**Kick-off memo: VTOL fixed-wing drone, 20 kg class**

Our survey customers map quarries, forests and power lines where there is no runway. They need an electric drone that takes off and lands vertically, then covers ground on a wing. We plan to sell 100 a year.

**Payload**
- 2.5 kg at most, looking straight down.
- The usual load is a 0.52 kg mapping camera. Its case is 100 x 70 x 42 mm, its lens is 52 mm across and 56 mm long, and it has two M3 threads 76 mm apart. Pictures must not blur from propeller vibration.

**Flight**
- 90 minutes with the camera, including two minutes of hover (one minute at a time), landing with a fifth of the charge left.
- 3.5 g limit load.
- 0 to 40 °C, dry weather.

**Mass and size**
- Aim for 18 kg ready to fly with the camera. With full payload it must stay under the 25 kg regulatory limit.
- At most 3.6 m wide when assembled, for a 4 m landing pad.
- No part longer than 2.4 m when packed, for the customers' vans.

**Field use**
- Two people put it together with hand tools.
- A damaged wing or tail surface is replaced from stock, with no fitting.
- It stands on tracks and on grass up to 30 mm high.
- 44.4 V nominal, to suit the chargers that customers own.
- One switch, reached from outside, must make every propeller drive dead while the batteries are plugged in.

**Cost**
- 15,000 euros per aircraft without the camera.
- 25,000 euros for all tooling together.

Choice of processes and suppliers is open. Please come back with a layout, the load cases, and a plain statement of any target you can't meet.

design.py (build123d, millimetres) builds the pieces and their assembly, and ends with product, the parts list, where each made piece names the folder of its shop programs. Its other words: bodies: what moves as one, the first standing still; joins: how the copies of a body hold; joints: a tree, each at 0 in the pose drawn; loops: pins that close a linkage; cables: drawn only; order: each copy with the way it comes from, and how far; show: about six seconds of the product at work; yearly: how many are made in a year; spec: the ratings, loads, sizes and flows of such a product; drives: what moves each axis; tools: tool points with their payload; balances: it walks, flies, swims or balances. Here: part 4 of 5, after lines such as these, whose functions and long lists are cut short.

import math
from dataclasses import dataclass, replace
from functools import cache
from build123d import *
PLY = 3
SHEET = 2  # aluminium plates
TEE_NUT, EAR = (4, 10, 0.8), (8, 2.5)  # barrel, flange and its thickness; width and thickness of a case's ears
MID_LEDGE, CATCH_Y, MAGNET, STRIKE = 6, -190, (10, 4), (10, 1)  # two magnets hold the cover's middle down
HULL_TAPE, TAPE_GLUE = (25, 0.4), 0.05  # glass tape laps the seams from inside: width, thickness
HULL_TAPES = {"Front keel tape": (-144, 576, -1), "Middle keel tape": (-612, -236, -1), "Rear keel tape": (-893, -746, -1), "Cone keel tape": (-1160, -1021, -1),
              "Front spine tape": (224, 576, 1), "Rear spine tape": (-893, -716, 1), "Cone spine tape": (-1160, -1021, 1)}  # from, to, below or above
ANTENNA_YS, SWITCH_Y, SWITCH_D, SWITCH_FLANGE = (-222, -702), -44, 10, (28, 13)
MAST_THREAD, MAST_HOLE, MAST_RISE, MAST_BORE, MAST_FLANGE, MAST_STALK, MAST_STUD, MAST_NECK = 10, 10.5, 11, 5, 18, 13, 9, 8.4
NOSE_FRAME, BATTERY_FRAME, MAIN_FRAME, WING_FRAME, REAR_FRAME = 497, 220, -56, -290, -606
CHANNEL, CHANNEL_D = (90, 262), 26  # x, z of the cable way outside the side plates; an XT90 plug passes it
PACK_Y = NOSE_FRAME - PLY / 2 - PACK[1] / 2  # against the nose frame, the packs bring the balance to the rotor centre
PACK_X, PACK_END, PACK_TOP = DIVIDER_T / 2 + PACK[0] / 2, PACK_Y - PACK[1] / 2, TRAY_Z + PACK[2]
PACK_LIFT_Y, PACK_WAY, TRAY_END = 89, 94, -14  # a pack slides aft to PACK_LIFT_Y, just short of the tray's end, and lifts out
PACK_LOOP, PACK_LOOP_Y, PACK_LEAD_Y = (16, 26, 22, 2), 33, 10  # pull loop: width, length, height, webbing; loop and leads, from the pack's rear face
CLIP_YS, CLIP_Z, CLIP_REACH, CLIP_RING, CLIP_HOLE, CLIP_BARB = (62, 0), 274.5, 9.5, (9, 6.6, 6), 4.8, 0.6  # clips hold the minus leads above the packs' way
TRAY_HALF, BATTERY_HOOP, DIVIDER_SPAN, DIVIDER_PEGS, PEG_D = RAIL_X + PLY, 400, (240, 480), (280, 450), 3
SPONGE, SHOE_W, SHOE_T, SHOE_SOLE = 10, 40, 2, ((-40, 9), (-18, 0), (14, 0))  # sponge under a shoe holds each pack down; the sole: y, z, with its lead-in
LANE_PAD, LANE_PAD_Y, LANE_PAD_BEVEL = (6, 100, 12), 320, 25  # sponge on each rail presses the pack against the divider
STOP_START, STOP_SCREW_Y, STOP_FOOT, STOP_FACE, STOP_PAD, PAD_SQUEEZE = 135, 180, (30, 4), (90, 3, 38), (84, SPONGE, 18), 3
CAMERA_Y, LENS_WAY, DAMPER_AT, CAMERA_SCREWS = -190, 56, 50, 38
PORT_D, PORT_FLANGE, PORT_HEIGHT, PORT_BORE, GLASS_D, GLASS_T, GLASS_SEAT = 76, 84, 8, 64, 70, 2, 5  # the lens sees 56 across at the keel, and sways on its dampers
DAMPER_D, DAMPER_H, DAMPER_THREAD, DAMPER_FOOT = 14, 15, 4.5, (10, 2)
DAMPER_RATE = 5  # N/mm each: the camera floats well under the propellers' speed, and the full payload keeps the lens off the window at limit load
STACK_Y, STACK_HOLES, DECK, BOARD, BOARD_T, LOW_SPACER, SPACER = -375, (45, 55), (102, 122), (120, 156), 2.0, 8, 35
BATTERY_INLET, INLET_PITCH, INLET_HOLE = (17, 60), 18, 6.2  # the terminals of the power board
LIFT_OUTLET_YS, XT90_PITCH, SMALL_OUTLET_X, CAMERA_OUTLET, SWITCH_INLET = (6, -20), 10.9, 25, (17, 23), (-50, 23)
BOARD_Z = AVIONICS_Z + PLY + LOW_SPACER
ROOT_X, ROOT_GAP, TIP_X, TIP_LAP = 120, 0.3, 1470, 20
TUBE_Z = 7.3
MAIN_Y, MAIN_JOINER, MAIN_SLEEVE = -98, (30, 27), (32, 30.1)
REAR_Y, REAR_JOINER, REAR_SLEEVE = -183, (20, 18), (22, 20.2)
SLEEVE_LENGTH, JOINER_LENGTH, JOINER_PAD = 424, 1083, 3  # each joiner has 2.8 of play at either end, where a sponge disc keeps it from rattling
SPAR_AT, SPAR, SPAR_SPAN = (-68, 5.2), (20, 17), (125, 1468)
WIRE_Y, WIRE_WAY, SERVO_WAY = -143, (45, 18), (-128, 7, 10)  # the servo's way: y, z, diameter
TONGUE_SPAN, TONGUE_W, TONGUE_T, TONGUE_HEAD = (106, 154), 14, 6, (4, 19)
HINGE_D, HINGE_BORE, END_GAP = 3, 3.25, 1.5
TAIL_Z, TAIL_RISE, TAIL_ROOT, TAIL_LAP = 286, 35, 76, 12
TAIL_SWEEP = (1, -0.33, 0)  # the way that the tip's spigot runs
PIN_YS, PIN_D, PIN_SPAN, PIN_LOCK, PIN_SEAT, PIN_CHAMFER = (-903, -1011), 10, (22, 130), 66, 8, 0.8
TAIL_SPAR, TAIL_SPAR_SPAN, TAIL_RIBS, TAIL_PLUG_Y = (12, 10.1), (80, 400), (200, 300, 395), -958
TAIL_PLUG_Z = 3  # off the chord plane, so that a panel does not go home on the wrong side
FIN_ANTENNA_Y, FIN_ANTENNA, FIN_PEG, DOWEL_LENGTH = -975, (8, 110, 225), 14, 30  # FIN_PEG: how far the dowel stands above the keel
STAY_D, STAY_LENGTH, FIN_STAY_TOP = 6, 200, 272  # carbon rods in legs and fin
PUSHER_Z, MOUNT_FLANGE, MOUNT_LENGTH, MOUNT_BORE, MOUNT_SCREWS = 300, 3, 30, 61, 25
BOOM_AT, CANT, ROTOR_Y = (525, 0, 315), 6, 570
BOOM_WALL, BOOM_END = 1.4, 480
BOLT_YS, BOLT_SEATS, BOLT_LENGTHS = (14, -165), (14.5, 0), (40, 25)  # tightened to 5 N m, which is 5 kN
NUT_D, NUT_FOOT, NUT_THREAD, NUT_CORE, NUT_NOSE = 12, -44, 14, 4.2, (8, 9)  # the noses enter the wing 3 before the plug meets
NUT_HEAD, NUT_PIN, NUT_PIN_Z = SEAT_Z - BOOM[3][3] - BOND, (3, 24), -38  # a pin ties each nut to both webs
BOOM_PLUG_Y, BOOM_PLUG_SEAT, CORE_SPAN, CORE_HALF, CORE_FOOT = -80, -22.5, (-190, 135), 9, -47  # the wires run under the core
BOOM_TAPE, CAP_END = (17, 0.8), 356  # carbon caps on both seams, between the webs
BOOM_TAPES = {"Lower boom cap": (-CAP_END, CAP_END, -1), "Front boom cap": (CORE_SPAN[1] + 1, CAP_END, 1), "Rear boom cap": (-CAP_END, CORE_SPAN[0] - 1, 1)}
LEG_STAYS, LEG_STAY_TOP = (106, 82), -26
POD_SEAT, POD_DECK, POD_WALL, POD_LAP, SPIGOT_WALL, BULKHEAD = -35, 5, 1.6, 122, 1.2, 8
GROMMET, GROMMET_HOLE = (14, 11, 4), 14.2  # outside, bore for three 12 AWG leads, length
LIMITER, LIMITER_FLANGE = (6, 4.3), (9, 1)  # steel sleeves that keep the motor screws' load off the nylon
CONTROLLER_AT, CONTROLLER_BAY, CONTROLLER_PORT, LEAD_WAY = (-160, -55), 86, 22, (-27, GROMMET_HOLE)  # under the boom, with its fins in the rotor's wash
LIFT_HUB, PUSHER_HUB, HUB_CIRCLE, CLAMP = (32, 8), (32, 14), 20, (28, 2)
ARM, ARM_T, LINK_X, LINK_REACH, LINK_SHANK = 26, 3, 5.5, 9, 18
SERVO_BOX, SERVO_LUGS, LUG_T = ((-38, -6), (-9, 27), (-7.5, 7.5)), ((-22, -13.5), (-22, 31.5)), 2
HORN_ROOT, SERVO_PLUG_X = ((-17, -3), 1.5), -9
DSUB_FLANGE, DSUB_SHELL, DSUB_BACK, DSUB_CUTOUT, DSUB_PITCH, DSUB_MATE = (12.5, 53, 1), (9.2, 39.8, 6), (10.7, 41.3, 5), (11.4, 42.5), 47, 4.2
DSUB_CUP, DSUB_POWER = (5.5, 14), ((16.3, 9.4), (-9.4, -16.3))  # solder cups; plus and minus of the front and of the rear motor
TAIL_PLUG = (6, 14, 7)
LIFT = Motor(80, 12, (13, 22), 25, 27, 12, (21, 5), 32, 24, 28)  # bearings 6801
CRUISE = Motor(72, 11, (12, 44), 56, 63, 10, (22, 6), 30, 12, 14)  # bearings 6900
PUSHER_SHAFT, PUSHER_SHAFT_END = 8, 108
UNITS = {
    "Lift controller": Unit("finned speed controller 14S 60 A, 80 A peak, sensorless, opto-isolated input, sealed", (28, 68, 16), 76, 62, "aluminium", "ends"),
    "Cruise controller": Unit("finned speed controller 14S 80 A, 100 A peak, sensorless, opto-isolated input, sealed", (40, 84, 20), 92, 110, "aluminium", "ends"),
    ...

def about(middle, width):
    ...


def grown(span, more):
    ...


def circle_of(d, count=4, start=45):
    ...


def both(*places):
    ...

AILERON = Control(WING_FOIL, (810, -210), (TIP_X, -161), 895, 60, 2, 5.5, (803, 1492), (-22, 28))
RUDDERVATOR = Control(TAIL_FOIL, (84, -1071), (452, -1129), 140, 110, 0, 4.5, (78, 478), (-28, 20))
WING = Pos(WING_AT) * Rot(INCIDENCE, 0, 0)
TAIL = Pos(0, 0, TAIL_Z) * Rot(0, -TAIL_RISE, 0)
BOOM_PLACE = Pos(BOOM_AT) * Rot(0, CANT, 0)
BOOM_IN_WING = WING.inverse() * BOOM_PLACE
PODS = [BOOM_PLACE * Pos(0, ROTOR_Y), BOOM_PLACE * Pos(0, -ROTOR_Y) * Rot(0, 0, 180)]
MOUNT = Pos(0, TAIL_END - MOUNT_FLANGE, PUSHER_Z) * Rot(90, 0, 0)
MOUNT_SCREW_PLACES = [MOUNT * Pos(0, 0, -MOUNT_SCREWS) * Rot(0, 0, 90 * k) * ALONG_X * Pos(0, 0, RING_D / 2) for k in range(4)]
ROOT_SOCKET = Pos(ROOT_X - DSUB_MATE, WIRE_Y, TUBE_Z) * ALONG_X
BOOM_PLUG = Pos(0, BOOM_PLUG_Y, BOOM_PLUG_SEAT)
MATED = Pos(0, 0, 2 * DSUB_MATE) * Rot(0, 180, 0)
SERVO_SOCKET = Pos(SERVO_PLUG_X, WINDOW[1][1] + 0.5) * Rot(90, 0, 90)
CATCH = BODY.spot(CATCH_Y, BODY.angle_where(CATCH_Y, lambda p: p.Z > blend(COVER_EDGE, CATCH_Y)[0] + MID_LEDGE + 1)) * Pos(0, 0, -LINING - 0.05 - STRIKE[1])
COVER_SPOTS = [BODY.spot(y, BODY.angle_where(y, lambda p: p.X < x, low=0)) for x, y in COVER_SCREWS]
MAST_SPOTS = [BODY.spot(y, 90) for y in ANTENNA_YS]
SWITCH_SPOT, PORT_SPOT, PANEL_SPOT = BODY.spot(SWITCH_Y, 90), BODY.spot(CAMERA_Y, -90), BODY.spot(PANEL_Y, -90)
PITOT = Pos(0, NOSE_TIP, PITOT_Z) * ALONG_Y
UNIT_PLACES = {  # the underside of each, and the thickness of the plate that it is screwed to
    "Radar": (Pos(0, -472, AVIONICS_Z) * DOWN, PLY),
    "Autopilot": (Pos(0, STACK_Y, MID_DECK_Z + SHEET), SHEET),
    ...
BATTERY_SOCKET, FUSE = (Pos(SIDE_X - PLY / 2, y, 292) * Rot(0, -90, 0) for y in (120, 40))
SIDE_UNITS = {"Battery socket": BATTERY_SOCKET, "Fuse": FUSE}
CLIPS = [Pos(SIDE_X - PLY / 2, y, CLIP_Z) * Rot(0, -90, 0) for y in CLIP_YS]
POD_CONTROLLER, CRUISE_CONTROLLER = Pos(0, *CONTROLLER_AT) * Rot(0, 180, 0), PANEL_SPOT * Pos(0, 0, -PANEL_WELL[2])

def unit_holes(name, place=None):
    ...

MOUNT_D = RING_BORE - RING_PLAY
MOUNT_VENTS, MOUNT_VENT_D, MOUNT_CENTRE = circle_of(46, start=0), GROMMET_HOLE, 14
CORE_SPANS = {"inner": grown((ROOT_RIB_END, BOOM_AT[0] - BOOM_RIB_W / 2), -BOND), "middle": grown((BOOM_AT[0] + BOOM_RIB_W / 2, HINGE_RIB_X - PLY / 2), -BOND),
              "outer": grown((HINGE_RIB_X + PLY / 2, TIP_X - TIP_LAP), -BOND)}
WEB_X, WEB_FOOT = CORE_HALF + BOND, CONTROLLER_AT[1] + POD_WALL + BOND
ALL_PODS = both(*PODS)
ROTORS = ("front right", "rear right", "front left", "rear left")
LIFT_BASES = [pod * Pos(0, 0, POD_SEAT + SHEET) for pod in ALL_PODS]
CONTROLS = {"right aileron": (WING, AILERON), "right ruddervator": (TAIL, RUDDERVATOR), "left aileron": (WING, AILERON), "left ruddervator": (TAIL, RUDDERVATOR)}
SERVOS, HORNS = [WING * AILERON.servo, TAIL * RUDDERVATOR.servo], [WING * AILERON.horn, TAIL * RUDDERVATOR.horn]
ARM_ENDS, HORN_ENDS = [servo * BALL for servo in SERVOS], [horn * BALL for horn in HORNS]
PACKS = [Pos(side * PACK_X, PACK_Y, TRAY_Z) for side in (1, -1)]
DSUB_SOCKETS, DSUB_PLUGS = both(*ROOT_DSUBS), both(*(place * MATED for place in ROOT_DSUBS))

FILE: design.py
# ---------------------------------------------------------------- the product

WHITE, BLACK_ALU = "white paint", "black anodised aluminium"
SIDES = ("Right", "Left")


def sided(*names):
    return [f"{side} {name}" for name in names for side in SIDES]


def made(names, material, finish):
    return {name: {"folder": name.lower().replace(" ", "_"), "material": material, "finish": finish} for name in names}


def standard(names, size, finish="blackened steel"):
    return {name: {"bought": size, "finish": finish} for name in names}


def thread(d, pitch, start, end, male=False):
    return {"male": male, "d": d, "pitch": pitch, "from": list(start), "to": list(end)}


def bought(name, material, finish, grams=None, threads=()):
    return {"bought": name, "material": material, "finish": finish, **({"grams": grams} if grams else {}), **({"threads": list(threads)} if threads else {})}


def carbon(size, length, lay=""):
    area = math.pi / 4 * (size[0] ** 2 - size[1] ** 2)
    name = f"carbon fibre tube {size[0]} x {size[1]}" if size[1] else f"carbon fibre rod {size[0]}"
    return bought(f"{name}{lay}, {length} long", "carbon fibre", "black plastic", round(area * length * 0.00155))


def tape(name, material, finish, size, length, density):
    """Cut from the roll and laid wet in epoxy; its grams count the resin."""
    return {**bought(f"{name} {size[0]} x {size[1]}, {length} long", material, finish, round(size[0] * size[1] * length * density)), "flexible": True}


def tapped(places, d, pitch, z0, z1):
    return [thread(d, pitch, (place.position.X, place.position.Y, z0), (place.position.X, place.position.Y, z1)) for place in places]


def motor_pieces(name, title, motor, grams, ring, bell_threads):
    return {f"{name} motor base": bought(title, "aluminium", BLACK_ALU, grams[0], tapped(circle_of(motor.circle), 4, 0.7, 0, 7)),
            f"{name} motor stator": bought(title, "copper", "copper", grams[1]),
            f"{name} motor bearing": bought(title, "steel", "steel", grams[2]),
            f"{name} motor ring": bought(title, "steel", ring, grams[3]),
            f"{name} motor bell": bought(title, "aluminium", BLACK_ALU, grams[4], bell_threads)}


SERVO_NAME = "digital wing servo 7.4 V 2.5 A, 1.4 N m, steel gears 300:1, magnetic sensor"
LINK_NAME = "ball link M3 with steel ball, bore 2.5"
DSUB_NAME = "9W4, shell B, four size 8 high-conductivity contacts 55 A continuous and 5 signals"
BRAIDED = ", braided at 45 degrees"  # the sleeves carry the booms' pitching moment as well
PIECES = {
    **made([*sided("fuselage half", "upper wing skin", "lower wing skin", "boom half"), "Top cover"], "PC", WHITE),
    **made([*sided("root fairing", "wing tip", "inner aileron", "outer aileron", "aileron lid", "tail panel", "tail tip", "ruddervator", "ruddervator lid", "tail fairing", "saddle"),
            "Nose cap", "Belly panel", "Fin", "Leg", "Pod"], "PA12", WHITE),
    **made([*sided("root rib", "boom rib", "servo bay", "cover ledge"), "Front cover rim", "Rear cover rim", "Front tail frame", "Rear tail frame", "Hinge bracket", "Boom core", "Lens port",
            "Battery divider", "Battery stop", "Battery shoe"], "PA12", "light grey plastic"),
    **made(["Hinge rib", "Rear spar", "Main stop", "Rear stop", "Nose frame", "Battery frame", "Main frame", "Wing frame", "Rear frame", "Side plate", "Payload floor", "Avionics floor",
            "Battery cradle", "Payload cradle", "Avionics cradle", "Battery tray", "Battery hoop", "Battery rail", "Tray end"], "plywood", "plywood"),
    **made(sided("inner core", "middle core", "outer core"), "foam", "light grey foam"),
    **made(["Foot pad"], "rubber EPDM", "light grey rubber"),
    **made(["Payload plate", "Deck", "Motor plate", "Propeller clamp", "Horn", "Front bush", "Rear bush", "Pusher mount", "Tail ring", "Antenna mast", "Boom nut", "Boom seat"], "aluminium 6061-T6", BLACK_ALU),
    **made(["Tongue", "Tail pin"], "aluminium 7075-T6", "aluminium"),
    **made(["Boom web"], "aluminium 6061-T6", "aluminium"),
    **made(["Power board"], "FR4", "green plastic"),
    **standard(["Socket screw", "Damper screw", "Camera screw", "Stack screw", "Avionics screw", "Arm screw", "Mount screw"], "ISO7380 M3x6"),
    **standard(["Cover screw", "Controller screw", "Belly screw"], "ISO7380 M3x8", "stainless steel"),
    **standard(["Tail lock screw"], "ISO7380 M3x12", "stainless steel"),
    **standard(["Propeller screw"], "ISO7380 M3x14", "stainless steel"),
    **standard(["Wing lock screw"], "ISO7380 M4x20"),
    **standard(["Link screw"], "ISO4762 M2.5x10"),
    **standard(["Cruise motor screw"], "ISO4762 M4x8"),
    **standard(["Lift motor screw"], "ISO4762 M4x14"),
    **standard(["Front boom bolt"], f"ISO4762 M5x{BOLT_LENGTHS[0]}"),
    **standard(["Rear boom bolt"], f"ISO4762 M5x{BOLT_LENGTHS[1]}"),
    **standard(["Connector screw", "Servo screw", "Lid screw"], "TAPPING 2.2x6.5", "stainless steel"),
    **standard(["Cover insert", "Pod insert", "Panel insert"], "INSERT M3x6", "brass"),
    **standard(["Pitot nut", "Panel nut"], "ISO4035 M10x1", "stainless steel"),
    **standard(["Link nut"], "ISO4035 M3", "stainless steel"),
    **standard(["Nut pin"], f"ISO2338 {NUT_PIN[0]}x{NUT_PIN[1]}", "stainless steel"),
    **standard(["Cover magnet"], f"MAGNET {MAGNET[0]}x{MAGNET[1]}", "chrome"),
    "Cover strike": bought(f"steel strike disc {STRIKE[0]} x {STRIKE[1]}", "steel", "zinc steel"),
    "Thumb screw": bought("knurled thumb screw DIN 464 M3 x 8 with nylon patch", "stainless steel", "stainless steel", threads=[thread(3, 0.5, (0, 0, 0), (0, 0, -8), True)]),
    "Stop pad": bought(f"sponge rubber strip {STOP_PAD[2]} x {STOP_PAD[1]}, {STOP_PAD[0]} long", "foam", "black rubber", 2),
    "Shoe pad": bought(f"sponge rubber strip {SHOE_W} x {SPONGE}, {SHOE_SOLE[-1][0] - SHOE_SOLE[0][0]} long", "foam", "black rubber", 3),
    "Lane pad": bought(f"sponge rubber strip {LANE_PAD[2]} x {LANE_PAD[0]}, {LANE_PAD[1]} long, one end bevelled", "foam", "black rubber", 1),
    "Main joiner pad": bought(f"sponge rubber disc {MAIN_JOINER[0]} x {JOINER_PAD}", "foam", "black rubber"),
    "Rear joiner pad": bought(f"sponge rubber disc {REAR_JOINER[0]} x {JOINER_PAD}", "foam", "black rubber"),
    "Lead clip": bought(f"push-in stand-off cable clip for a hole of {CLIP_HOLE}", "PA6", "black plastic"),
    **{name: tape("woven glass tape", "glass fibre", "white fabric", HULL_TAPE, y1 - y0, 0.0018) for name, (y0, y1, _) in HULL_TAPES.items()},
    **{name: tape("unidirectional carbon tape", "carbon fibre", "black fabric", BOOM_TAPE, y1 - y0, 0.00155) for name, (y0, y1, _) in BOOM_TAPES.items()},
    "Pusher nut": bought("left-hand nylon-insert nut M8", "stainless steel", "stainless steel", threads=[thread(PUSHER_SHAFT, 1.25, (0, 0, 0), (0, 0, 6.8))]),  # the propeller's drag tightens it
    "Pusher washer": bought("washer ISO 7093 8.4 x 24 x 2", "stainless steel", "blackened steel"),
    "Main joiner": carbon(MAIN_JOINER, JOINER_LENGTH), "Rear joiner": carbon(REAR_JOINER, JOINER_LENGTH),
    "Main centre sleeve": carbon(MAIN_SLEEVE, 2 * ROOT_X, BRAIDED), "Rear centre sleeve": carbon(REAR_SLEEVE, 2 * ROOT_X, BRAIDED),
    "Main sleeve": carbon(MAIN_SLEEVE, SLEEVE_LENGTH, BRAIDED), "Rear sleeve": carbon(REAR_SLEEVE, SLEEVE_LENGTH, BRAIDED),
    "Wing spar": carbon(SPAR, SPAR_SPAN[1] - SPAR_SPAN[0]), "Tail spar": carbon(TAIL_SPAR, TAIL_SPAR_SPAN[1] - TAIL_SPAR_SPAN[0]),
    "Aileron hinge rod": carbon((HINGE_D, 0), AILERON.rod[1] - AILERON.rod[0]), "Tail hinge rod": carbon((HINGE_D, 0), RUDDERVATOR.rod[1] - RUDDERVATOR.rod[0]),
    "Stay": carbon((STAY_D, 0), STAY_LENGTH), "Fin dowel": carbon((STAY_D, 0), DOWEL_LENGTH),
    **{name: bought(unit.bought, "aluminium" if "aluminium" in unit.finish else "ABS", unit.finish, unit.grams, () if unit.ears else tapped(unit_holes(name, Pos()), 3, 0.5, 0, 5)) for name, unit in UNITS.items()},
    "Tee nut": bought("pronged tee nut M3", "steel", "zinc steel", threads=[thread(3, 0.5, (0, 0, PLY - 0.2), (0, 0, -TEE_NUT[2]))]),  # drawn without its prongs
    "Motor sleeve": bought(f"flanged compression limiter M4, {LIMITER[0]} x {POD_DECK}", "steel", "zinc steel"),
    "Battery plug": bought(UNITS["Battery socket"].bought, "PA6", "yellow plastic", 14),
    "Battery": bought("lithium battery pack 6S 22.2 V 35 Ah, 175 A, 350 A peak, with protection board, thermistor and pull loop", "ABS", "dark blue plastic", 3350),
    "Damper": bought(f"silicone ball isolator {DAMPER_D} x {DAMPER_H}, {DAMPER_RATE} N/mm, M3 stud and M3 hole", "rubber", "black rubber", 3,
                     [thread(3, 0.5, (0, 0, 0), (0, 0, -DAMPER_THREAD), True), thread(3, 0.5, (0, 0, DAMPER_H), (0, 0, DAMPER_H - DAMPER_THREAD))]),
    "Grommet": bought(f"neoprene grommet sleeve {GROMMET[0]} x {GROMMET[1]} x {GROMMET[2]}", "rubber", "black rubber"),
    "Camera": bought("mapping camera 61 MP with 35 mm lens, 7.4 V 6 W", "aluminium", BLACK_ALU, 520, tapped([Pos(x, 0) for x in about(0, 2 * CAMERA_SCREWS)], 3, 0.5, 0, 5)),
    "Window": bought(f"glass window {GLASS_D} x {GLASS_T}", "glass", "clear"),
    "Low spacer": bought(f"hexagon spacer M3 x {LOW_SPACER}", "aluminium", "aluminium", 1, [thread(3, 0.5, (0, 0, 0), (0, 0, LOW_SPACER))]),
    "Spacer": bought(f"hexagon spacer M3 x {SPACER} with stud", "aluminium", "aluminium", 3, [thread(3, 0.5, (0, 0, SPACER), (0, 0, SPACER - 8)), thread(3, 0.5, (0, 0, 0), (0, 0, -6), True)]),
    "Pitot tube": bought("pitot-static tube 6 x 105, M10 x 1", "aluminium", "aluminium", 16, [thread(MAST_THREAD, 1, (0, 0, 0), (0, 0, -18), True)]),
    "Satellite antenna": bought("GNSS antenna L1 L2, 54 across, M10 x 1 mount", "ABS", "#1c2230 plastic", 32, [thread(MAST_THREAD, 1, (0, 0, 0), (0, 0, MAST_STUD + 1))]),
    "Radio antenna": bought("rod antenna 900 MHz", "ABS", "black plastic", 14),
    "Arming switch": bought("latching arming switch, two changeover poles 60 V 0.5 A, with lamp, M10 x 1", "ABS", "dark grey plastic", 5, [thread(SWITCH_D, 1, (0, 0, 0), (0, 0, -14), True)]),
    "Wing socket": bought(f"D-sub socket {DSUB_NAME}", "steel", "steel", 20),
    "Wing plug": bought(f"D-sub plug {DSUB_NAME}", "steel", "steel", 20),
    **{f"{where} {kind}": bought(f"blind-mate {kind}, keyed, 3 poles 3 A", "PA6", "black plastic", 1) for where in ("Tail", "Servo") for kind in ("socket", "plug")},
    "Servo": bought(SERVO_NAME, "aluminium", "red anodised aluminium", 36),
    "Servo output": bought(SERVO_NAME, "steel", "steel", 4, [thread(3, 0.5, (0, 0, 0), (-7, 0, 0))]),
    "Servo arm": bought(f"servo arm {ARM} long, 25-tooth spline", "aluminium", BLACK_ALU, 3, [thread(2.5, 0.45, (ARM_T / 2, 0, -ARM), (-ARM_T / 2, 0, -ARM))]),
    "Link ball": bought(LINK_NAME, "steel", "steel", 1),
    "Link end": bought(LINK_NAME, "PA6", "black plastic", 1, [thread(3, 0.5, (0, LINK_SHANK, 0), (0, LINK_REACH - 2, 0))]),
    **{name: bought(f"threaded rod M3 x {control.link - 2 * LINK_REACH}", "stainless steel", "blackened steel", threads=[thread(3, 0.5, (0, 0, 0), (0, 0, control.link - 2 * LINK_REACH), True)])
       for name, control in (("Aileron pushrod", AILERON), ("Tail pushrod", RUDDERVATOR))},
    **motor_pieces("Lift", "brushless outrunner motor 80 x 27, 170 rpm/V, 44 V 60 A, bearings 6801", LIFT, (50, 175, 6, 68, 45), "chrome", tapped(circle_of(HUB_CIRCLE), 3, 0.5, LIFT.seat, LIFT.ring[1] + 0.4)),
    **motor_pieces("Cruise", "brushless outrunner motor 72 x 56, 160 rpm/V, 44 V 55 A, bearings 6900, left-hand propeller shaft with two drive pins", CRUISE, (48, 270, 9, 105, 80), "blackened steel",
                   [thread(PUSHER_SHAFT, 1.25, (0, 0, PUSHER_SHAFT_END), (0, 0, CRUISE.seat + PUSHER_HUB[1]), True)]),
    "Anticlockwise propeller": bought("carbon propeller 22 x 7.2 CCW", "carbon fibre", "#2c323c plastic", 52),
    "Clockwise propeller": bought("carbon propeller 22 x 7.2 CW", "carbon fibre", "#2c323c plastic", 52),
    "Pusher propeller": bought("carbon propeller 20 x 12, hub drilled for two drive pins", "carbon fibre", "black plastic", 75),
}
PIECES["Tongue"]["threads"] = [thread(4, 0.7, (0, 0, TONGUE_T / 2), (0, 0, -TONGUE_T / 2))]
PIECES["Tail pin"]["threads"] = [thread(3, 0.5, (0, PIN_D / 2, PIN_LOCK - PIN_SPAN[0]), (0, -PIN_D / 2, PIN_LOCK - PIN_SPAN[0]))]
PIECES["Horn"]["threads"] = [thread(2.5, 0.45, (0, -ARM, ARM_T / 2), (0, -ARM, -ARM_T / 2))]
PIECES["Boom nut"]["threads"] = [thread(5, 0.8, (0, 0, 0), (0, 0, -NUT_THREAD))]
PIECES["Pusher mount"]["threads"] = [thread(3, 0.5, *((place * Pos(r, 0, -MOUNT_SCREWS)).position for r in (MOUNT_D / 2, MOUNT_BORE / 2))) for place in circle_of(0, start=0)]
PIECES["Antenna mast"]["threads"] = [thread(MAST_THREAD, 1, (0, 0, -MAST_STUD), (0, 0, -2), True), thread(MAST_THREAD, 1, (0, 0, MAST_RISE + MAST_STUD), (0, 0, MAST_RISE + 2), True)]


def nth(name, *numbers):
    return [f"{name}-{k}" for k in numbers]


def share(name, each, k):
    """The k-th set of copies, counted from 0."""
    return nth(name, *range(each * k + 1, each * (k + 1) + 1))


def xyz(place, point=(0, 0, 0)):
    return [round(v, 3) for v in (place * Pos(point)).position]


def way(place, direction=(0, 0, 1)):
    return [round(v, 6) for v in (place * Pos(direction)).position - place.position]


def put(copies, direction=None, travel=40, place=Location()):
    return {"put": [copies] if isinstance(copies, str) else copies, **({"from": way(place, direction), "travel": travel} if direction else {})}


def driven(copies, places, travel=30):
    """Screws, each along its own axis."""
    ways = [way(place) for place in places]
    return [{"put": [copy for copy, w in zip(copies, ways) if w == one], "from": one, "travel": travel} for k, one in enumerate(ways) if one not in ways[:k]]


def group(name, steps):
    return {"group": name, "steps": steps}


def glued(piece, *others):
    return [[piece, other, "glue"] for other in others]


UP, LOW, AHEAD, AFT, RIGHT, LEFT = (0, 0, 1), (0, 0, -1), (0, 1, 0), (0, -1, 0), (1, 0, 0), (-1, 0, 0)
HALVES = ("Right fuselage half-1", "Left fuselage half-1")
FRAMES = [f"{name} frame-1" for name in ("Nose", "Battery", "Main", "Wing", "Rear", "Front tail", "Rear tail")]
SEAM_TAPES = [f"{name}-1" for name in HULL_TAPES]
CRADLES = [f"{name} cradle-1" for name in ("Battery", "Payload", "Avionics")]
PROPELLERS = ("Anticlockwise propeller-1", "Clockwise propeller-1", "Clockwise propeller-2", "Anticlockwise propeller-2")
bodies, joints, loops, drives, joins = {"airframe": []}, [], [], [], []

for half in HALVES:
    joins += glued(half, *FRAMES, *CRADLES, "Front cover rim-1", "Rear cover rim-1", "Nose cap-1", "Lens port-1", "Belly panel-1", "Fin-1", "Battery hoop-1", "Tail ring-1", *SEAM_TAPES)
joins += [[*HALVES, "glue"], ["Front cover rim-1", "Main frame-1", "glue"], ["Window-1", "Lens port-1", "glue"], ["Pitot nut-1", "Nose cap-1", "glue"]]
joins += glued("Battery tray-1", *FRAMES[:3], CRADLES[0], "Battery hoop-1", "Battery divider-1", *nth("Battery rail", 1, 2)) + glued("Battery stop-1", "Stop pad-1")
joins += glued("Tray end-1", "Battery tray-1", *nth("Battery rail", 1, 2)) + [join for n in (1, 2) for join in glued(f"Battery shoe-{n}", "Battery hoop-1", f"Shoe pad-{n}") + glued(f"Battery rail-{n}", f"Lane pad-{n}")]
joins += glued("Payload floor-1", *FRAMES[2:4], CRADLES[1]) + glued("Avionics floor-1", *FRAMES[3:5], CRADLES[2])
joins += glued("Fin-1", "Stay-5", "Radio antenna-1", "Foot pad-3", "Fin dowel-1") + glued("Stay-5", "Rear tail frame-1") + glued("Fin dowel-1", "Front tail frame-1")
joins += [[f"Tee nut-{k + 1}", plate, "press"] for k, plate in enumerate([*nth("Side plate", 1, 1, 1, 1, 2, 2, 2, 2), *["Avionics floor-1"] * 2, *["Battery frame-1"] * 2, *["Payload floor-1"] * 4, "Battery tray-1"])]
joins += [[f"Lead clip-{k + 1}", plate, "snap"] for k, plate in enumerate(nth("Side plate", 1, 1, 2, 2))] + [[insert, "Belly panel-1", "press"] for insert in nth("Panel insert", 1, 2)]
joins += [[f"Cover insert-{k + 1}", ("Front cover rim-1", "Rear cover rim-1")[k % 2], "press"] for k in range(4)]
joins += [[f"{name} plug-{n}", f"{name} socket-{n}", "press"] for name, count in (("Battery", 2), ("Servo", 4)) for n in range(1, count + 1)]

for k, (name, base) in enumerate(zip(ROTORS, LIFT_BASES)):
    rotor = f"{name} rotor"
    bodies[rotor] = [*nth("Lift motor ring", k + 1), *nth("Lift motor bell", k + 1), PROPELLERS[k], *nth("Propeller clamp", k + 1), *share("Propeller screw", 4, k)]
    joints.append({"name": rotor, "type": "hinge", "on": "airframe", "moves": rotor, "at": xyz(base, (0, 0, LIFT.base)), "axis": way(base)})
    drives.append({"joint": rotor, "by": [f"Lift motor base-{k + 1}", f"Lift motor bell-{k + 1}"], "rated": 1.7, "peak": 3.2, "speed": 39000, "brake": False})
    joins += [[insert, f"Pod-{k + 1}", "press"] for insert in share("Pod insert", 2, k)]
    joins += glued(f"Pod-{k + 1}", *(f"{side} boom half-{k // 2 + 1}" for side in SIDES), *share("Boom web", 2, k // 2))
    joins += glued(f"Grommet-{k + 1}", f"Motor plate-{k + 1}")
joins += glued("Grommet-5", "Pusher mount-1")
bodies["pusher"] = ["Cruise motor ring-1", "Cruise motor bell-1", "Pusher propeller-1", "Pusher washer-1", "Pusher nut-1"]
joints.append({"name": "pusher", "type": "hinge", "on": "airframe", "moves": "pusher", "at": xyz(MOUNT, (0, 0, CRUISE.base)), "axis": way(MOUNT, LOW)})
drives.append({"joint": "pusher", "by": ["Cruise motor base-1", "Cruise motor bell-1"], "rated": 1.8, "peak": 3.2, "speed": 38000, "brake": False})

for k, (name, servo, horn, arm_end, horn_end) in enumerate(zip(CONTROLS, both(*SERVOS), both(*HORNS), both(*ARM_ENDS), both(*HORN_ENDS))):
    n, side, tail = k + 1, SIDES[k // 2], k % 2
    surface = [f"{side} ruddervator-1"] if tail else [f"{side} inner aileron-1", f"{side} outer aileron-1"]
    axis, travel = way(horn, RIGHT), list(CONTROLS[name][1].travel)
    bodies[name] = [*surface, f"Horn-{n}", f"Link ball-{n + 4}", f"Link screw-{n + 4}"]
    bodies[f"{name} arm"] = [f"{part}-{n}" for part in ("Servo output", "Servo arm", "Arm screw", "Link ball", "Link screw")]
    bodies[f"{name} link"] = [*nth("Link end", n, n + 4), *nth("Link nut", n, n + 4), f"{('Aileron', 'Tail')[tail]} pushrod-{k // 2 + 1}"]
    joints += [{"name": f"{name} servo", "type": "hinge", "on": "airframe", "moves": f"{name} arm", "at": xyz(servo), "axis": axis, "range": travel},
               {"name": f"{name} link", "type": "hinge", "on": f"{name} arm", "moves": f"{name} link", "at": xyz(arm_end), "axis": axis},
               {"name": name, "type": "hinge", "on": "airframe", "moves": name, "at": xyz(horn), "axis": axis}]
    loops.append({"between": [f"{name} link", name], "at": xyz(horn_end), "axis": axis})
    drives.append({"joint": f"{name} servo", "by": [f"Servo-{n}", f"Servo output-{n}"], "rated": 0.6, "peak": 1.4, "speed": 500, "brake": False})
    joins += glued(surface[0], f"Horn-{n}", *surface[1:]) + glued(f"Servo socket-{n}", f"{side} {('servo bay', 'tail panel')[tail]}-1")

for s, side in enumerate(SIDES):
    n = s + 1
    skins, cores = [f"{side} {which} wing skin-1" for which in ("upper", "lower")], [f"{side} {which} core-1" for which in CORE_SPANS]
    root_rib, boom_rib, tip, fairing, panel = (f"{side} {name}-1" for name in ("root rib", "boom rib", "wing tip", "root fairing", "tail panel"))
    boom_halves, core = [f"{which} boom half-{n}" for which in SIDES], f"Boom core-{n}"
    joins += glued(f"Side plate-{n}", *FRAMES[1:5], "Main centre sleeve-1", "Rear centre sleeve-1")
    joins += glued(fairing, HALVES[s], "Main centre sleeve-1", "Rear centre sleeve-1", *share("Tongue", 2, s))
    joins += glued(f"{side} cover ledge-1", HALVES[s], f"Cover magnet-{n}") + glued("Top cover-1", f"Cover strike-{n}") + [[f"Cover magnet-{n}", f"Cover strike-{n}", "magnet"]]
    joins += [[*skins, "glue"], *(join for skin in skins for join in glued(skin, root_rib, boom_rib, tip, *cores, f"Hinge rib-{n}", f"Rear spar-{n}", f"{side} servo bay-1"))]
    joins += glued(f"Wing spar-{n}", root_rib, boom_rib, tip, *cores, f"Hinge rib-{n}") + glued(f"Main sleeve-{n}", root_rib, boom_rib, cores[0]) + glued(f"Rear sleeve-{n}", root_rib, boom_rib, cores[0])
    joins += glued(boom_rib, *cores[:2]) + glued(f"Hinge rib-{n}", *cores[1:]) + glued(f"Rear spar-{n}", cores[2])
    joins += [join for which in ("Main", "Rear") for join in glued(f"{which} stop-{n}", f"{which} sleeve-{n}", f"{which} joiner pad-{n}")]
    joins += glued(boom_rib, f"Front bush-{n}", f"Rear bush-{n}", *share("Boom seat", 2, s)) + glued(f"Hinge bracket-{n}", f"Rear spar-{n}") + glued(f"Aileron hinge rod-{n}", tip)
    joins += glued(f"{side} tail tip-1", panel, f"Tail hinge rod-{n}")
    joins += glued(panel, f"Tail spar-{n}", f"Tail pin-{2 * s + 1}", f"Tail plug-{n}") + glued(f"Tail spar-{n}", f"Tail pin-{2 * s + 2}")
    joins += glued(f"{side} tail fairing-1", HALVES[s], f"Tail socket-{n}")
    joins += [[*boom_halves, "glue"], *(join for half in boom_halves for join in glued(half, core, f"{side} saddle-1", f"Leg-{n}", *(f"{cap}-{n}" for cap in BOOM_TAPES)))]
    joins += [join for half, web in zip(boom_halves, share("Boom web", 2, s)) for join in glued(web, core, half)]
    joins += glued(core, *share("Boom nut", 2, s), *share("Stay", 2, s)) + glued(f"Leg-{n}", *share("Stay", 2, s), f"Foot pad-{n}")
    joins += [join for pin, nut in zip(share("Nut pin", 2, s), share("Boom nut", 2, s)) for join in glued(pin, nut, *share("Boom web", 2, s))]


def sides_way(s, direction):
    """A direction of the right side, for side s."""
    return (direction[0] * (1 - 2 * s), *direction[1:])


def connector_steps(plug, k, place):
    """Sockets and plugs are numbered root, boom on the right, then on the left."""
    return [put(f"Wing {'plug' if plug else 'socket'}-{k + 1}", UP, 30, place), put(share("Connector screw", 2, k + 4 * plug), UP, 30, place)]


def servo_steps(k, lid):
    """Fits servo k with its lid and linkage."""
    n, s = k + 1, k // 2
    servo, name, out = both(*SERVOS)[k], list(CONTROLS)[k], sides_way(s, RIGHT)
    return [{"put": [f"Servo socket-{n}"], "path": [way(servo, (0, -20, 0)), way(servo, (0, 0, -50))]},
            group(f"{name} servo", [put([f"Servo-{n}", f"Servo output-{n}"]), put(f"Servo arm-{n}", out, 20, servo), put(f"Arm screw-{n}", out, 20, servo)]),
            put(f"@{name} servo", LOW, 50, servo), put(share("Servo screw", 2, k), LOW, 50, servo),
            {"put": [f"Servo plug-{n}"], "path": [way(servo, (0, -6, 0)), way(servo, (0, 0, -50))]}, put(lid, LOW, 40, servo), put(share("Lid screw", 4, k), LOW, 30, servo),
            group(f"{name} linkage", [put(f"{('Aileron', 'Tail')[k % 2]} pushrod-{s + 1}"), put(f"Link nut-{n}", AHEAD, 20, servo), put(f"Link nut-{n + 4}", AFT, 20, servo),
                                      put([f"Link end-{n}", f"Link ball-{n}"], AHEAD, 20, servo), put([f"Link end-{n + 4}", f"Link ball-{n + 4}"], AFT, 20, servo)]),
            put(f"@{name} linkage", out, 30, servo), put(nth("Link screw", n, n + 4), out, 30, servo)]

def wing_steps(s):
    """Root rib and sleeves are bonded on the wing gauge, whose two ground bars and two tongues stand for the fuselage."""
    n, side, wing, boom = s + 1, SIDES[s], both(WING)[s], both(BOOM_PLACE)[s]
    out, hinge = sides_way(s, RIGHT), both(HORNS[0])[s]
    return [put(f"{side} root rib-1"), put([f"Wing spar-{n}", f"Main sleeve-{n}", f"Rear sleeve-{n}"], out, 60), put(f"{side} boom rib-1", out, 1000),
            put([f"Main joiner pad-{n}", f"Rear joiner pad-{n}"], out, 20), put([f"Main stop-{n}", f"Rear stop-{n}"], out, 20),
            put(f"Hinge rib-{n}", out, 700), put([f"{side} {which} core-1" for which in CORE_SPANS], UP, 60, wing),
            group(f"{side} rear spar", [put(f"Rear spar-{n}"), put(f"Hinge bracket-{n}", AFT, 30, hinge)]), put(f"@{side} rear spar", AFT, 120, wing),
            put(f"{side} lower wing skin-1", LOW, 60, wing), put(f"{side} servo bay-1", UP, 60, wing), put(f"{side} upper wing skin-1", UP, 60, wing),
            put(f"{side} wing tip-1", out, 50), put([f"Front bush-{n}", f"Rear bush-{n}"], UP, 50, boom), put(share("Boom seat", 2, s), LOW, 30, boom),
            *connector_steps(1, 2 * s, DSUB_PLUGS[2 * s]), *connector_steps(0, 2 * s + 1, DSUB_SOCKETS[2 * s + 1]),
            group(f"{side} aileron", [put(f"{side} inner aileron-1"), put(f"{side} outer aileron-1", out, 20), put(f"Horn-{2 * s + 1}", LOW, 30, hinge)]),
            {"put": [f"@{side} aileron"], "path": [way(hinge, (0, -12, 0)), way(wing, (0, -90, 0))]}, put(f"Aileron hinge rod-{n}", out, 820, hinge), *servo_steps(2 * s, f"{side} aileron lid-1")]


def tail_steps(s):
    n, side, tail, hinge = s + 1, SIDES[s], both(TAIL)[s], both(HORNS[1])[s]
    out, inward = sides_way(s, RIGHT), sides_way(s, LEFT)
    return [put(f"{side} tail panel-1"), put(f"{side} tail tip-1", sides_way(s, tuple(Vector(TAIL_SWEEP).normalized())), 30, tail), put(f"Tail spar-{n}", inward, 340, tail), put([*share("Tail pin", 2, s), f"Tail plug-{n}"], inward, 70, tail),
            group(f"{side} ruddervator", [put(f"{side} ruddervator-1"), put(f"Horn-{2 * s + 2}", LOW, 30, hinge)]), put(f"@{side} ruddervator", AFT, 130, tail),
            put(f"Tail hinge rod-{n}", out, 480, hinge), *servo_steps(2 * s + 1, f"{side} ruddervator lid-1")]


def pod_steps(k):
    n, pod = k + 1, ALL_PODS[k]
    motor = [*(f"Lift motor {part}-{n}" for part in ("base", "stator", "ring", "bell")), *share("Lift motor bearing", 2, k)]
    return [put(f"Pod-{n}"), put(share("Pod insert", 2, k), LOW, 20, pod), put(f"Motor plate-{n}", UP, 30, pod), put(f"Grommet-{n}", UP, 20, pod), put(motor, UP, 40, pod),
            put(share("Motor sleeve", 4, k), LOW, 50, pod), put(share("Lift motor screw", 4, k), LOW, 50, pod)]


def boom_steps(s):
    n, boom = s + 1, both(BOOM_PLACE)[s]
    pods = [step for k in (2 * s, 2 * s + 1) for step in (group(f"{ROTORS[k]} pod", pod_steps(k)), put(f"@{ROTORS[k]} pod", AHEAD, 150, ALL_PODS[k]),
                                                          put(f"Lift controller-{k + 1}", LOW, 30, boom), put(share("Controller screw", 2, k), LOW, 30, boom))]
    return [put(f"Boom core-{n}"), put(share("Boom nut", 2, s), UP, 40, boom), put(f"Boom web-{2 * s + 1}", RIGHT, 20, boom), put(f"Right boom half-{n}", RIGHT, 50, boom),
            put([f"{cap}-{n}" for cap in BOOM_TAPES], LEFT, 40, boom), put(f"Boom web-{2 * s + 2}", LEFT, 20, boom), put(share("Nut pin", 2, s), LEFT, 30, boom), put(f"Left boom half-{n}", LEFT, 50, boom),
            put(share("Stay", 2, s), LOW, 50, boom), put(f"Leg-{n}", LOW, 200, boom), put(f"Foot pad-{n}", LOW, 10, boom), put(f"{SIDES[s]} saddle-1", UP, 40, boom),
            *connector_steps(1, 2 * s + 1, boom), *pods]


def unit_steps(name):
    place = UNIT_PLACES[name][0]
    return [put(f"{name}-1", UP, 15, place), put(share("Avionics screw", 2, list(UNIT_PLACES).index(name)), UP if UNITS[name].ears else LOW, 25, place)]


def fitted_to(plate, *units):
    return group(plate, [put(plate), *(step for name in units for step in unit_steps(name))])


def fairing_steps(s):
    side, inward = SIDES[s], sides_way(s, LEFT)
    return [group(f"{side} root", [put(f"{side} root fairing-1"), put(share("Tongue", 2, s), inward, 80), *connector_steps(0, 2 * s, DSUB_SOCKETS[2 * s])]),
            put(f"@{side} root", sides_way(s, RIGHT), 70), put(f"{side} tail fairing-1", sides_way(s, RIGHT), 60, both(TAIL)[s]), put(f"Tail socket-{s + 1}", sides_way(s, RIGHT), 30, both(TAIL)[s])]


def side_plate_steps(s):
    inward = sides_way(s, LEFT)
    return [put(f"Side plate-{s + 1}"), put(share("Tee nut", 4, s), sides_way(s, RIGHT), 15), put(share("Lead clip", 2, s), inward, 15),
            put([f"{name}-{s + 1}" for name in SIDE_UNITS], inward, 20), put(share("Socket screw", 4, s), inward, 25)]


def rim_steps(k):
    return [put(("Front cover rim-1", "Rear cover rim-1")[k]), *driven(nth("Cover insert", k + 1, k + 3), both(COVER_SPOTS[k]), 15)]


def half_steps(s):
    return [put(HALVES[s]), put(f"{SIDES[s]} cover ledge-1", sides_way(s, LEFT), 120), put(f"Cover magnet-{s + 1}", UP, 15, both(CATCH)[s])]


SKELETON = [
    put("Main frame-1"),
    group("payload floor", [put("Payload floor-1"), put(share("Tee nut", 4, 3), LOW, 15)]), put("@payload floor", AFT, 20),
    put("Wing frame-1", AFT, 20), group("right side", side_plate_steps(0)), put("@right side", UP, 80), group("left side", side_plate_steps(1)), put("@left side", UP, 80),
    group("avionics floor", [put("Avionics floor-1"), put(share("Tee nut", 2, 4), LOW, 15), *unit_steps("Radar"), put(share("Low spacer", 4, 0), UP, 20), put(share("Stack screw", 4, 0), LOW, 20)]),
    put("@avionics floor", AFT, 330), group("rear frame", fitted_to("Rear frame-1", "Compass")["steps"]), put("@rear frame", AFT, 20),
    group("tray", [put("Battery tray-1"), put("Tee nut-17", LOW, 15), put([*nth("Battery rail", 1, 2), "Battery divider-1"], UP, 20), put("Tray end-1", UP, 20), put(nth("Lane pad", 1, 2), UP, 20)]),
    put("@tray", AHEAD, 290),
    group("battery frame", [put("Battery frame-1"), put(share("Tee nut", 2, 5), AHEAD, 15), *unit_steps("Airspeed sensor")]), put("@battery frame", AHEAD, 320),
    group("hoop", [put("Battery hoop-1"), put(nth("Battery shoe", 1, 2), LOW, 20), put(nth("Shoe pad", 1, 2), LOW, 20)]), put("@hoop", AHEAD, 150), put("Nose frame-1", AHEAD, 20), put(CRADLES, LOW, 130),
    group("front rim", [*rim_steps(0), put("Arming switch-1", UP, 30, SWITCH_SPOT), put("Panel nut-3", LOW, 70, SWITCH_SPOT)]), put("@front rim", UP, 70), group("rear rim", rim_steps(1)), put("@rear rim", UP, 70)]
ORDER = [
    *half_steps(0), put(SEAM_TAPES, LEFT, 40), group("skeleton", SKELETON), put("@skeleton", LEFT, 260), put(FRAMES[5:], LEFT, 120),
    group("nose", [put("Nose cap-1"), put("Pitot tube-1", AHEAD, 40), put("Pitot nut-1", AFT, 80)]), put("@nose", LEFT, 150),
    group("port", [put("Lens port-1"), put("Window-1", LOW, 20, PORT_SPOT)]), put("@port", LEFT, 180),
    group("belly panel", [put("Belly panel-1"), put(nth("Panel insert", 1, 2), UP, 25, PANEL_SPOT)]), put("@belly panel", LEFT, 150),
    group("left half", half_steps(1)), put("@left half", LEFT, 140), put("Tail ring-1", AFT, 50),
    # The centre sleeves, the root fairings and their tongues are bonded with the gauge's bars through them, and its dummy roots screwed to the tongues
    put(["Main centre sleeve-1", "Rear centre sleeve-1"], RIGHT, 250), *fairing_steps(0), *fairing_steps(1),
    group("fin", [put("Fin-1"), put(["Stay-5", "Fin dowel-1", "Radio antenna-1"], UP, 220), put("Foot pad-3", LOW, 10)]), put("@fin", LOW, 60),
    put("Antenna mast-2", UP, 30, MAST_SPOTS[1]), {"put": ["Panel nut-2"], "path": [way(MAST_SPOTS[1], (0, 0, -34)), [0, 190, 0], [0, 0, 90]]}, put("Satellite antenna-2", UP, 30, MAST_SPOTS[1]),
    group("cruise drive", [put("Pusher mount-1"), put("Grommet-5", AFT, 20), put([*(f"Cruise motor {part}-1" for part in ("base", "stator", "ring", "bell")), *nth("Cruise motor bearing", 1, 2)], AFT, 30),
                           put(share("Cruise motor screw", 4, 0), AHEAD, 50)]),
    put("@cruise drive", AFT, 50), *driven(share("Mount screw", 4, 0), MOUNT_SCREW_PLACES, 20),
    put("Cruise controller-1", UP, 30, PANEL_SPOT), put(nth("Belly screw", 1, 2), UP, 30, PANEL_SPOT),
    {"put": ["Servo regulator-1"], "path": [[0, 0, 15], [34, 90, 0], [0, 0, 150]]}, put(share("Avionics screw", 2, list(UNIT_PLACES).index("Servo regulator")), UP, 170), put(share("Damper", 4, 0), UP, 240),
    group("payload", [put("Payload plate-1"), put("Camera-1", UP, 70), put(share("Camera screw", 2, 0), LOW, 20)]), put("@payload", UP, 280), put(share("Damper screw", 4, 0), UP, 220),
    put("Power board-1", UP, 170),  # its four battery leads are soldered in first, and it is changed with them and their sockets
    put(share("Spacer", 4, 0), UP, 170), group("middle deck", fitted_to("Deck-1", "Autopilot")["steps"]), put("@middle deck", UP, 140), put(share("Spacer", 4, 1), UP, 140),
    group("top deck", fitted_to("Deck-2", "Satellite receiver", "Radio")["steps"]), put("@top deck", UP, 100), put(share("Stack screw", 4, 1), UP, 100),
    put(["Main joiner-1", "Rear joiner-1"], RIGHT, 700),
    *(step for s, side in enumerate(SIDES) for step in (
        group(f"{side} wing", wing_steps(s)), put(f"@{side} wing", sides_way(s, RIGHT), 460), put(share("Wing lock screw", 2, s), UP, 30, WING),
        group(f"{side} boom", boom_steps(s)), put(f"@{side} boom", LOW, 40, both(BOOM_PLACE)[s]), put([f"Front boom bolt-{s + 1}", f"Rear boom bolt-{s + 1}"], UP, 50, both(BOOM_PLACE)[s]),
        group(f"{side} tail", tail_steps(s)), put(f"@{side} tail", sides_way(s, RIGHT), 80, both(TAIL)[s]), put(share("Tail lock screw", 2, s), UP, 25, both(TAIL)[s]))),
    *(step for k, base in enumerate(LIFT_BASES) for step in (put(PROPELLERS[k], UP, 30, base), put(f"Propeller clamp-{k + 1}", UP, 20, base), put(share("Propeller screw", 4, k), UP, 25, base))),
    put("Pusher propeller-1", AFT, 70), put("Pusher washer-1", AFT, 50), put("Pusher nut-1", AFT, 50),
    *({"put": [f"Battery-{k + 1}"], "path": [[0, PACK_LIFT_Y - PACK_Y, 0], [-(1 - k) * PACKS[0].position.X - k * PACKS[1].position.X, 0, 0], [0, 0, 240]]} for k in range(2)),
    group("stop", [put("Battery stop-1"), put("Stop pad-1", AHEAD, 20)]), {"put": ["@stop"], "path": [[0, -125, 0], [0, 0, 240]]}, put("Thumb screw-1", UP, 240),
    put(nth("Battery plug", 1, 2), AHEAD, 20),
    group("cover", [put("Top cover-1"), put("Antenna mast-1", UP, 30, MAST_SPOTS[0]), put("Panel nut-1", LOW, 70, MAST_SPOTS[0]), put("Satellite antenna-1", UP, 30, MAST_SPOTS[0]),
                    *(put(f"Cover strike-{s + 1}", LOW, 20, catch) for s, catch in enumerate(both(CATCH)))]),
    put("@cover", UP, 90), *driven(share("Cover screw", 4, 0), both(*COVER_SPOTS), 20)]


def cable(d, finish, start, via, end, mirror_x=1):
    """start and end are places on the terminals, with z looking along the lead as it leaves. An axis among the points on the way gives the lead's direction there."""
    points = [start.position, *(p.position if isinstance(p, (Location, Axis)) else Vector(p) for p in via), end.position]
    ways = [Vector(way(start)), *(p.direction if isinstance(p, Axis) else (c - a).normalized() for p, a, c in zip(via, points, points[2:])), -Vector(way(end))]
    return {"d": d, "finish": finish, "through": [["airframe", *([round(v, 2) for v in (mirror_x * q.X, q.Y, q.Z)] for q in (p, w))] for p, w in zip(points, ways)]}


def cable_pair(*route):
    """The same lead on the right and on the left."""
    return [cable(*route, mirror_x=side) for side in (1, -1)]


def terminal(point, direction, place=Location()):
    return place * Location(Plane(point, z_dir=direction))


def heading(place, direction, *points):
    return [Axis(point, direction).located(place) for point in points]


def port(name, facing, across_it=0, up=0, place=None):
    """A contact in the socket at a unit's front (1) or rear (-1) end."""
    _, length, height = UNITS[name].size
    return terminal((across_it, facing * (length / 2 - 1.5), 0.55 * height + up), (0, facing, 0), place or UNIT_PLACES[name][0])


def outlet(x, y, direction):
    return terminal((x, STACK_Y + y, BOARD_Z + BOARD_T + 3.5), direction)


def board_pad(x, y):
    return terminal((x, STACK_Y + y, BOARD_Z + BOARD_T), UP)


def along(place, *points):
    return [place * Pos(point) for point in points]


RED, BLACK, YELLOW, WHITE_CORE, GREY, HOSE = "red silicone", "black silicone", "yellow silicone", "white silicone", "grey plastic", "clear"
PACK_WIRE, MOTOR_WIRE, SERVO_WIRE = 6.4, 4.5, 1.2  # 6, 12 and 22 AWG
BOARD_SIDE, BOARD_END = BOARD[0] / 2, BOARD[1] / 2
ROOT_PLUG, BOOM_SOCKET = ROOT_SOCKET * MATED, BOOM_IN_WING * BOOM_PLUG * MATED
SERVO_LEAD = (-33, SERVO_BOX[1][1], -5)
SERVO_CORES = ((BLACK, -SERVO_WIRE), (RED, 0), (WHITE_CORE, SERVO_WIRE))  # minus, plus, signal
THROTTLE_CORES = ((BLACK, -SERVO_WIRE), (YELLOW, 0), (WHITE_CORE, SERVO_WIRE))  # return, front rotor, rear rotor
POLES = ((RED, 1), (BLACK, -1))
PHASES = tuple(zip((RED, YELLOW, BLACK), (-1, 0, 1), (-1, 2, -1)))  # finish, place in a row, height in a bundle of three
BUNDLE = (MOTOR_WIRE / 2 + 0.05, 1.32)  # the steps of those two in a bundle
UNDER_CORE = CORE_FOOT - MOTOR_WIRE


def cup(place, motor, pole):
    """A power contact of a D-sub; motor is 0 for the front one and 1 for the rear."""
    return terminal((0, DSUB_POWER[motor][pole < 0], -DSUB_CUP[1]), LOW, place)


def pin(place, x, y):
    """A signal contact of a D-sub."""
    return terminal((x, y, -DSUB_BACK[2]), LOW, place)


def pack_leads(side, finish, pole):
    """From a pack to its plug, and from the socket to the power board; the plus lead goes through the fuse, the minus lead through its clips."""
    up, x = 3.5 * pole, BATTERY_INLET[0] + INLET_PITCH / 2 * pole * side
    socket_end, inlet = port("Battery socket", -1, up, place=BATTERY_SOCKET), board_pad(x, BATTERY_INLET[1])
    run = [(60, MAIN_FRAME, 251 + 1.3 * up), (58, -150, 248 + 1.3 * up), (x + 6, -255, 239), Axis((x, inlet.position.Y + 20, inlet.position.Z + 20), AFT)]
    plug = cable(PACK_WIRE, finish, terminal((PACK_X - up, PACK_END + PACK_LEAD_Y, PACK_TOP), UP), [(PACK_X - up, PACK_END - 13, PACK_TOP + 23), (46 - 0.75 * up, BATTERY_FRAME, 286 + 0.75 * up)],
                 terminal((59.5, 155, 292 + up), AHEAD), side)
    if pole < 0:
        clips = [axis for clip in CLIPS for axis in heading(clip, AFT, (0, 4, CLIP_REACH), (0, -4, CLIP_REACH))]
        return [plug, cable(PACK_WIRE, finish, socket_end, [*clips, *run], inlet, side)]
    return [plug, cable(PACK_WIRE, finish, socket_end, [], port("Fuse", 1, place=FUSE), side), cable(PACK_WIRE, finish, port("Fuse", -1, place=FUSE), [(59, -24, 280), *run], inlet, side)]


def boom_run(motor, lane, rise=0):
    """From under the boom's plug to a pod's controller, under the core and between the webs. The front leads part round the leg's stays."""
    fore, past = 1 - 2 * motor, math.copysign(WEB_X - MOTOR_WIRE / 2 - 0.3, lane)
    low = ((lane, 50), *((past, y) for y in grown(LEG_STAYS[::-1], 5)), (lane, 140)) if fore > 0 else ((lane, CORE_SPAN[0] - 4),)
    high = ((BOOM_END - POD_LAP - 30, -42), (BOOM_END - POD_LAP + 15, -42))
    return heading(BOOM_PLACE, (0, fore, 0), *((x, y, UNDER_CORE + rise) for x, y in low), *((lane, fore * y, z + rise) for y, z in high))


def controller_port(pod, facing, across_it, ahead=0):
    """A contact in the back of a lift controller: supply and throttle toward the wing (-1), phases toward the motor (1)."""
    return terminal((across_it, CONTROLLER_AT[0] + facing * CONTROLLER_PORT + ahead, CONTROLLER_AT[1] - 1.5), UP, pod)


def lift_feed(side, motor, finish, pole):
    """One lead of one lift motor: power board to root socket, root plug to boom socket, boom plug to controller."""
    fore, root, boom = -pole * side, cup(WING * ROOT_SOCKET, motor, pole), cup(WING * BOOM_SOCKET, motor, pole)
    y, x, at = LIFT_OUTLET_YS[motor] + XT90_PITCH / 2 * fore, CHANNEL[0] - 5 + 10 * motor - 2.5 * fore, root.position.Y
    hull = [(x - 2, STACK_Y + y + 20, 229), (x, WING_FRAME - 8, CHANNEL[1] - 3), (x, -260, CHANNEL[1]), (x, at - 40, CHANNEL[1] + 2), (x / 3 + 57, at - 7, 279), Axis(root.position - Vector(15, 0, 15), UP)]
    cup_y, lane, ahead = DSUB_POWER[motor][pole < 0], 2.4 * pole, 1 - 2 * motor
    wing = heading(WING, RIGHT, *((span, WIRE_Y + cup_y, z) for span, z in ((175, TUBE_Z + 1), (440, 16), (BOOM_AT[0] - 12, 17 - motor / 2))))
    turn = heading(BOOM_PLACE, (0, ahead, 0), (lane, BOOM_PLUG_Y + cup_y + 15 * ahead, UNDER_CORE))
    return [cable(MOTOR_WIRE, finish, outlet(BOARD_SIDE, y, RIGHT), hull, root, side), cable(MOTOR_WIRE, finish, cup(WING * ROOT_PLUG, motor, pole), wing, boom, side),
            cable(MOTOR_WIRE, finish, cup(BOOM_PLACE * BOOM_PLUG, motor, pole), [*turn, *boom_run(motor, lane)], controller_port(PODS[motor], -1, lane * ahead), side)]


def throttle_leads():
    """On from the root plug: three cores through the wing, then signal and return in one sleeve to each controller."""
    y = WIRE_Y - 2.5
    wing = [lead for finish, up in THROTTLE_CORES for lead in cable_pair(
        SERVO_WIRE, finish, pin(WING * ROOT_PLUG, up, -2.5), along(WING, (175, y, TUBE_Z + up), (480, y, 8 + up), (BOOM_AT[0] - 8, y, 8 + up)), pin(WING * BOOM_SOCKET, -up, -2.5))]
    booms = [lead for motor, fore in enumerate((1, -1)) for lead in cable_pair(
        2, GREY, pin(BOOM_PLACE * BOOM_PLUG, 2, 2.5 * fore), [*along(BOOM_PLACE, *((x, BOOM_PLUG_Y + reach * fore, z) for x, reach, z in ((4.6, 6, -37), (5.2, 26, -47.5), (4.6, 70, -48.2)))),
                                                              *boom_run(motor, 3.6, 3.3)], controller_port(PODS[motor], -1, 6.2 * fore, 2))]
    return wing + booms


def lift_phases(pod):
    """Three leads from a controller through the pod's spigot and the grommet to the windings."""
    def run(row, height):
        x, y = row * BUNDLE[0], LEAD_WAY[0] + height * BUNDLE[1]
        via = [*heading(pod, AHEAD, (4.7 * row, -123, -41.5), (4.7 * row, -90, -42), (x, LEAD_WAY[0] - 15, -54 - height * BUNDLE[1])), *heading(pod, UP, (x, y, -39))]
        return via, terminal((x, y, POD_SEAT + SHEET + LIFT.ring[0] + 1), LOW, pod)
    return [cable(MOTOR_WIRE, finish, controller_port(pod, 1, 4.7 * row), *run(row, height)) for finish, row, height in PHASES]


def cruise_port(facing, x, ahead=0):
    """A contact in the back of the cruise controller: supply and throttle in front (1), phases behind (-1)."""
    return terminal((-x, facing * CONTROLLER_PORT + ahead, 1.5), LOW, CRUISE_CONTROLLER)


def cruise_phase(finish, row, height):
    offset, vent_x = Vector(row * BUNDLE[0], 0, height * BUNDLE[1]), MOUNT_VENTS[0].position.X + 0.6
    run = [Vector(p) + offset for p in ((12, -800, 253), (24, PIN_YS[0], 272), (22, PIN_YS[1], 278), (vent_x, -1160, PUSHER_Z))]
    return cable(MOTOR_WIRE, finish, cruise_port(-1, 4.7 * row), [(4.7 * row, -717, 236), *run], terminal((vent_x + offset.X, offset.Z, CRUISE.ring[0] + 1), LOW, MOUNT))


def pitot_hose(k):
    """Total (1) or static (-1) pressure, over the packs to the sensor."""
    run = [(2 * k, 560, 232), (2 * k, NOSE_FRAME + 4, 268), (2 * k, BATTERY_HOOP, 293), (2 * k, 330, 296), (20 + 2 * k, 245, 301), (30 + 2 * k, BATTERY_FRAME, 304), (38 + 2 * k, 207, 318 + k)]
    return cable(3, HOSE, terminal((1.5 * k, 0, -24), LOW, PITOT), run, port("Airspeed sensor", -1, 2 * k))


def servo_leads(servo, start, via, finish, up):
    """From a root plug round a servo's bay to its socket, and the servo's own lead from its plug."""
    level = servo * Pos(0, 0, up)
    back, front = (terminal((SERVO_PLUG_X, SERVO_SOCKET.position.Y + fore * TAIL_PLUG[2], 0), (0, fore, 0), level) for fore in (1, -1))
    return [*cable_pair(SERVO_WIRE, finish, start, [*via, *heading(level, AHEAD, (-48, 25, 0), (-48, 46, 0)), *heading(level, RIGHT, (-39, 55, 0), (-13.5, 55, 0))], back),
            *cable_pair(SERVO_WIRE, finish, front, along(level, (-13, 32, -2), (-20, 31.5, -5), (-29, 31.5, -5)), terminal(SERVO_LEAD, AHEAD, level))]


def aileron_leads(finish, up):
    y, z = SERVO_WAY[0], SERVO_WAY[1] + up
    run = along(WING, *((x, WIRE_Y + 2.5, height + up) for x, height in ((175, TUBE_Z), (480, 12), (BOOM_AT[0] - 2, 13))), (BOOM_AT[0] + 13, y - 3, z + 1.5), (555, y, z)) + heading(WING, RIGHT, (580, y, z), (836.5, y, z))
    return servo_leads(WING * AILERON.servo, pin(WING * ROOT_PLUG, up, 2.5), run, finish, up)


def ruddervator_leads(finish, up):
    return servo_leads(TAIL * RUDDERVATOR.servo, terminal((TAIL_ROOT + ROOT_GAP + TAIL_PLUG[2], TAIL_PLUG_Y + 3, TAIL_PLUG_Z + up), RIGHT, TAIL), [], finish, up)


# Supply
#   44.4 V, 90 A in hover, and 283 A for 10 s with all five motors at their peak: two 6S packs in series (350 A peak), 6 AWG,
#     each through its anti-spark plug (the isolator, 300 A peak) and its 200 A fuse to the power board
#   44.4 V to each lift motor on its own pair, 23 A in hover, 30 A rated, 57 A for 10 s: 60 A fuse, XT90, 12 AWG, two contacts of the root connector,
#     two of the boom connector, its controller (60 A, 80 A peak), and three phases of 12 AWG
#   44.4 V, 30 A rated and 55 A peak, to the pusher: 60 A fuse, XT90, 12 AWG, cruise controller (80 A), three phases of 12 AWG
#   7.4 V 15 A from the servo regulator, behind a 7 A fuse on 44.4 V: the autopilot's servo rail, 16 AWG; four stalled servos take 10 A
#   7.4 V from the board's first converter, fused: the camera alone, 0.8 A
#   5 V 5 A from its second, fused: autopilot, and from that the receiver, radio, radar, compass, airspeed sensor and the switch's lamp
#   Each controller and servo has its own autopilot output. A root connector's five signal contacts: servo minus (also the throttles' return), servo plus,
#     servo signal, front throttle, rear throttle. A boom connector's: the two throttles and their return
#   The motors have no encoders or brakes: the controllers sense and brake them. The servos have their own sensors
#   Stop: one pole of the arming switch feeds 12 V to the board, which charges the controllers through a resistor and then drives its six MOSFETs on.
#     With the switch off or its lead open, the driver holds their gates down and all five controllers are dead, whatever the autopilot does.
#     The switch stands on the hull, and its lead is tied there and latched on the board; the other pole tells the autopilot. In flight the radio's kill command cuts the five throttles
#   Grey leads have several cores in one sleeve. Leads to the controllers, the servos and the cover have slack; each is drawn taut
CABLES = [
    *(lead for side in (1, -1) for finish, pole in POLES for lead in pack_leads(side, finish, pole)),
    *(lead for side in (1, -1) for motor in (0, 1) for finish, pole in POLES for lead in lift_feed(side, motor, finish, pole)),
    *cable_pair(4, GREY, port("Autopilot", 1, 11.5, -3), [(25, -314, 263), (58, -311, 259), (78, -307, 264), Axis((CHANNEL[0] - 3, WING_FRAME, CHANNEL[1] + 7), AHEAD), (78, -200, 273), (76, -108, 284), (80, -82, 308)],
                pin(WING * ROOT_SOCKET, 0, 0)),
    *throttle_leads(),
    *(lead for finish, up in SERVO_CORES for lead in aileron_leads(finish, up)),
    *(lead for pod in ALL_PODS for lead in lift_phases(pod)),
    *(cable(MOTOR_WIRE, finish, outlet(-pole * XT90_PITCH / 2, -BOARD_END, AFT), [(-3 * pole, REAR_FRAME, 222), Axis((-2.4 * pole, -632, 222), AFT)], cruise_port(1, -2.4 * pole)) for finish, pole in POLES),
    *(cruise_phase(*phase) for phase in PHASES),
    cable(2.5, GREY, port("Autopilot", -1, 0, -3), [(2, -460, 256), (8, -560, 228), (7, REAR_FRAME, 222), Axis((6.2, -634, 220), AFT)], cruise_port(1, 6.2, 2)),
    cable(4, GREY, outlet(SMALL_OUTLET_X, -BOARD_END, AFT), [(24, -467, 236), (15, -450, 260)], port("Autopilot", -1, 5.5, -3)),
    *(cable(2.3, finish, outlet(-SMALL_OUTLET_X - 2.5 * pole, -BOARD_END, AFT), [], port("Servo regulator", 1, -4 - 1.3 * pole)) for finish, pole in POLES),
    cable(5.5, GREY, port("Servo regulator", 1, 4), [(-26, -497, 231), (-12, -452, 259)], port("Autopilot", -1, -5.5, -3)),
    *cable_pair(2.5, GREY, port("Autopilot", -1, 7, 3), [(12, REAR_FRAME, 285), (8, -850, 314), (8, PIN_YS[0] - 10, 314), (14, -948, 303)], terminal((TAIL_ROOT - TAIL_PLUG[2], TAIL_PLUG_Y, TAIL_PLUG_Z), LEFT, TAIL)),
    *(lead for finish, up in SERVO_CORES for lead in ruddervator_leads(finish, up)),
    *(cable(3, GREY, port("Autopilot", 1, side * 11.5, 3), [(side * 18, -304, 282), (side * 26, -312, 298)], port(name, 1, side * 6)) for side, name in ((1, "Satellite receiver"), (-1, "Radio"))),
    cable(2.5, BLACK, terminal((0, 0, MAST_RISE + MAST_STUD + 1), LOW, MAST_SPOTS[0]), [*heading(MAST_SPOTS[0], LOW, (0, 0, -12)), (6, -245, 325), (15, -300, 303)], port("Satellite receiver", 1, -5)),
    cable(2.5, BLACK, terminal((0, 0, MAST_RISE + MAST_STUD + 1), LOW, MAST_SPOTS[1]), [*heading(MAST_SPOTS[1], LOW, (0, 0, -12)), (6, -680, 311), (21, REAR_FRAME, 302)], port("Satellite receiver", -1)),
    cable(2.5, BLACK, terminal((0, FIN_ANTENNA_Y, FIN_ANTENNA[2]), UP), [(0, FIN_ANTENNA_Y, 250), (-12, -955, 270), (-24, PIN_YS[0], 272), (-24, REAR_FRAME, 296)], port("Radio", -1)),
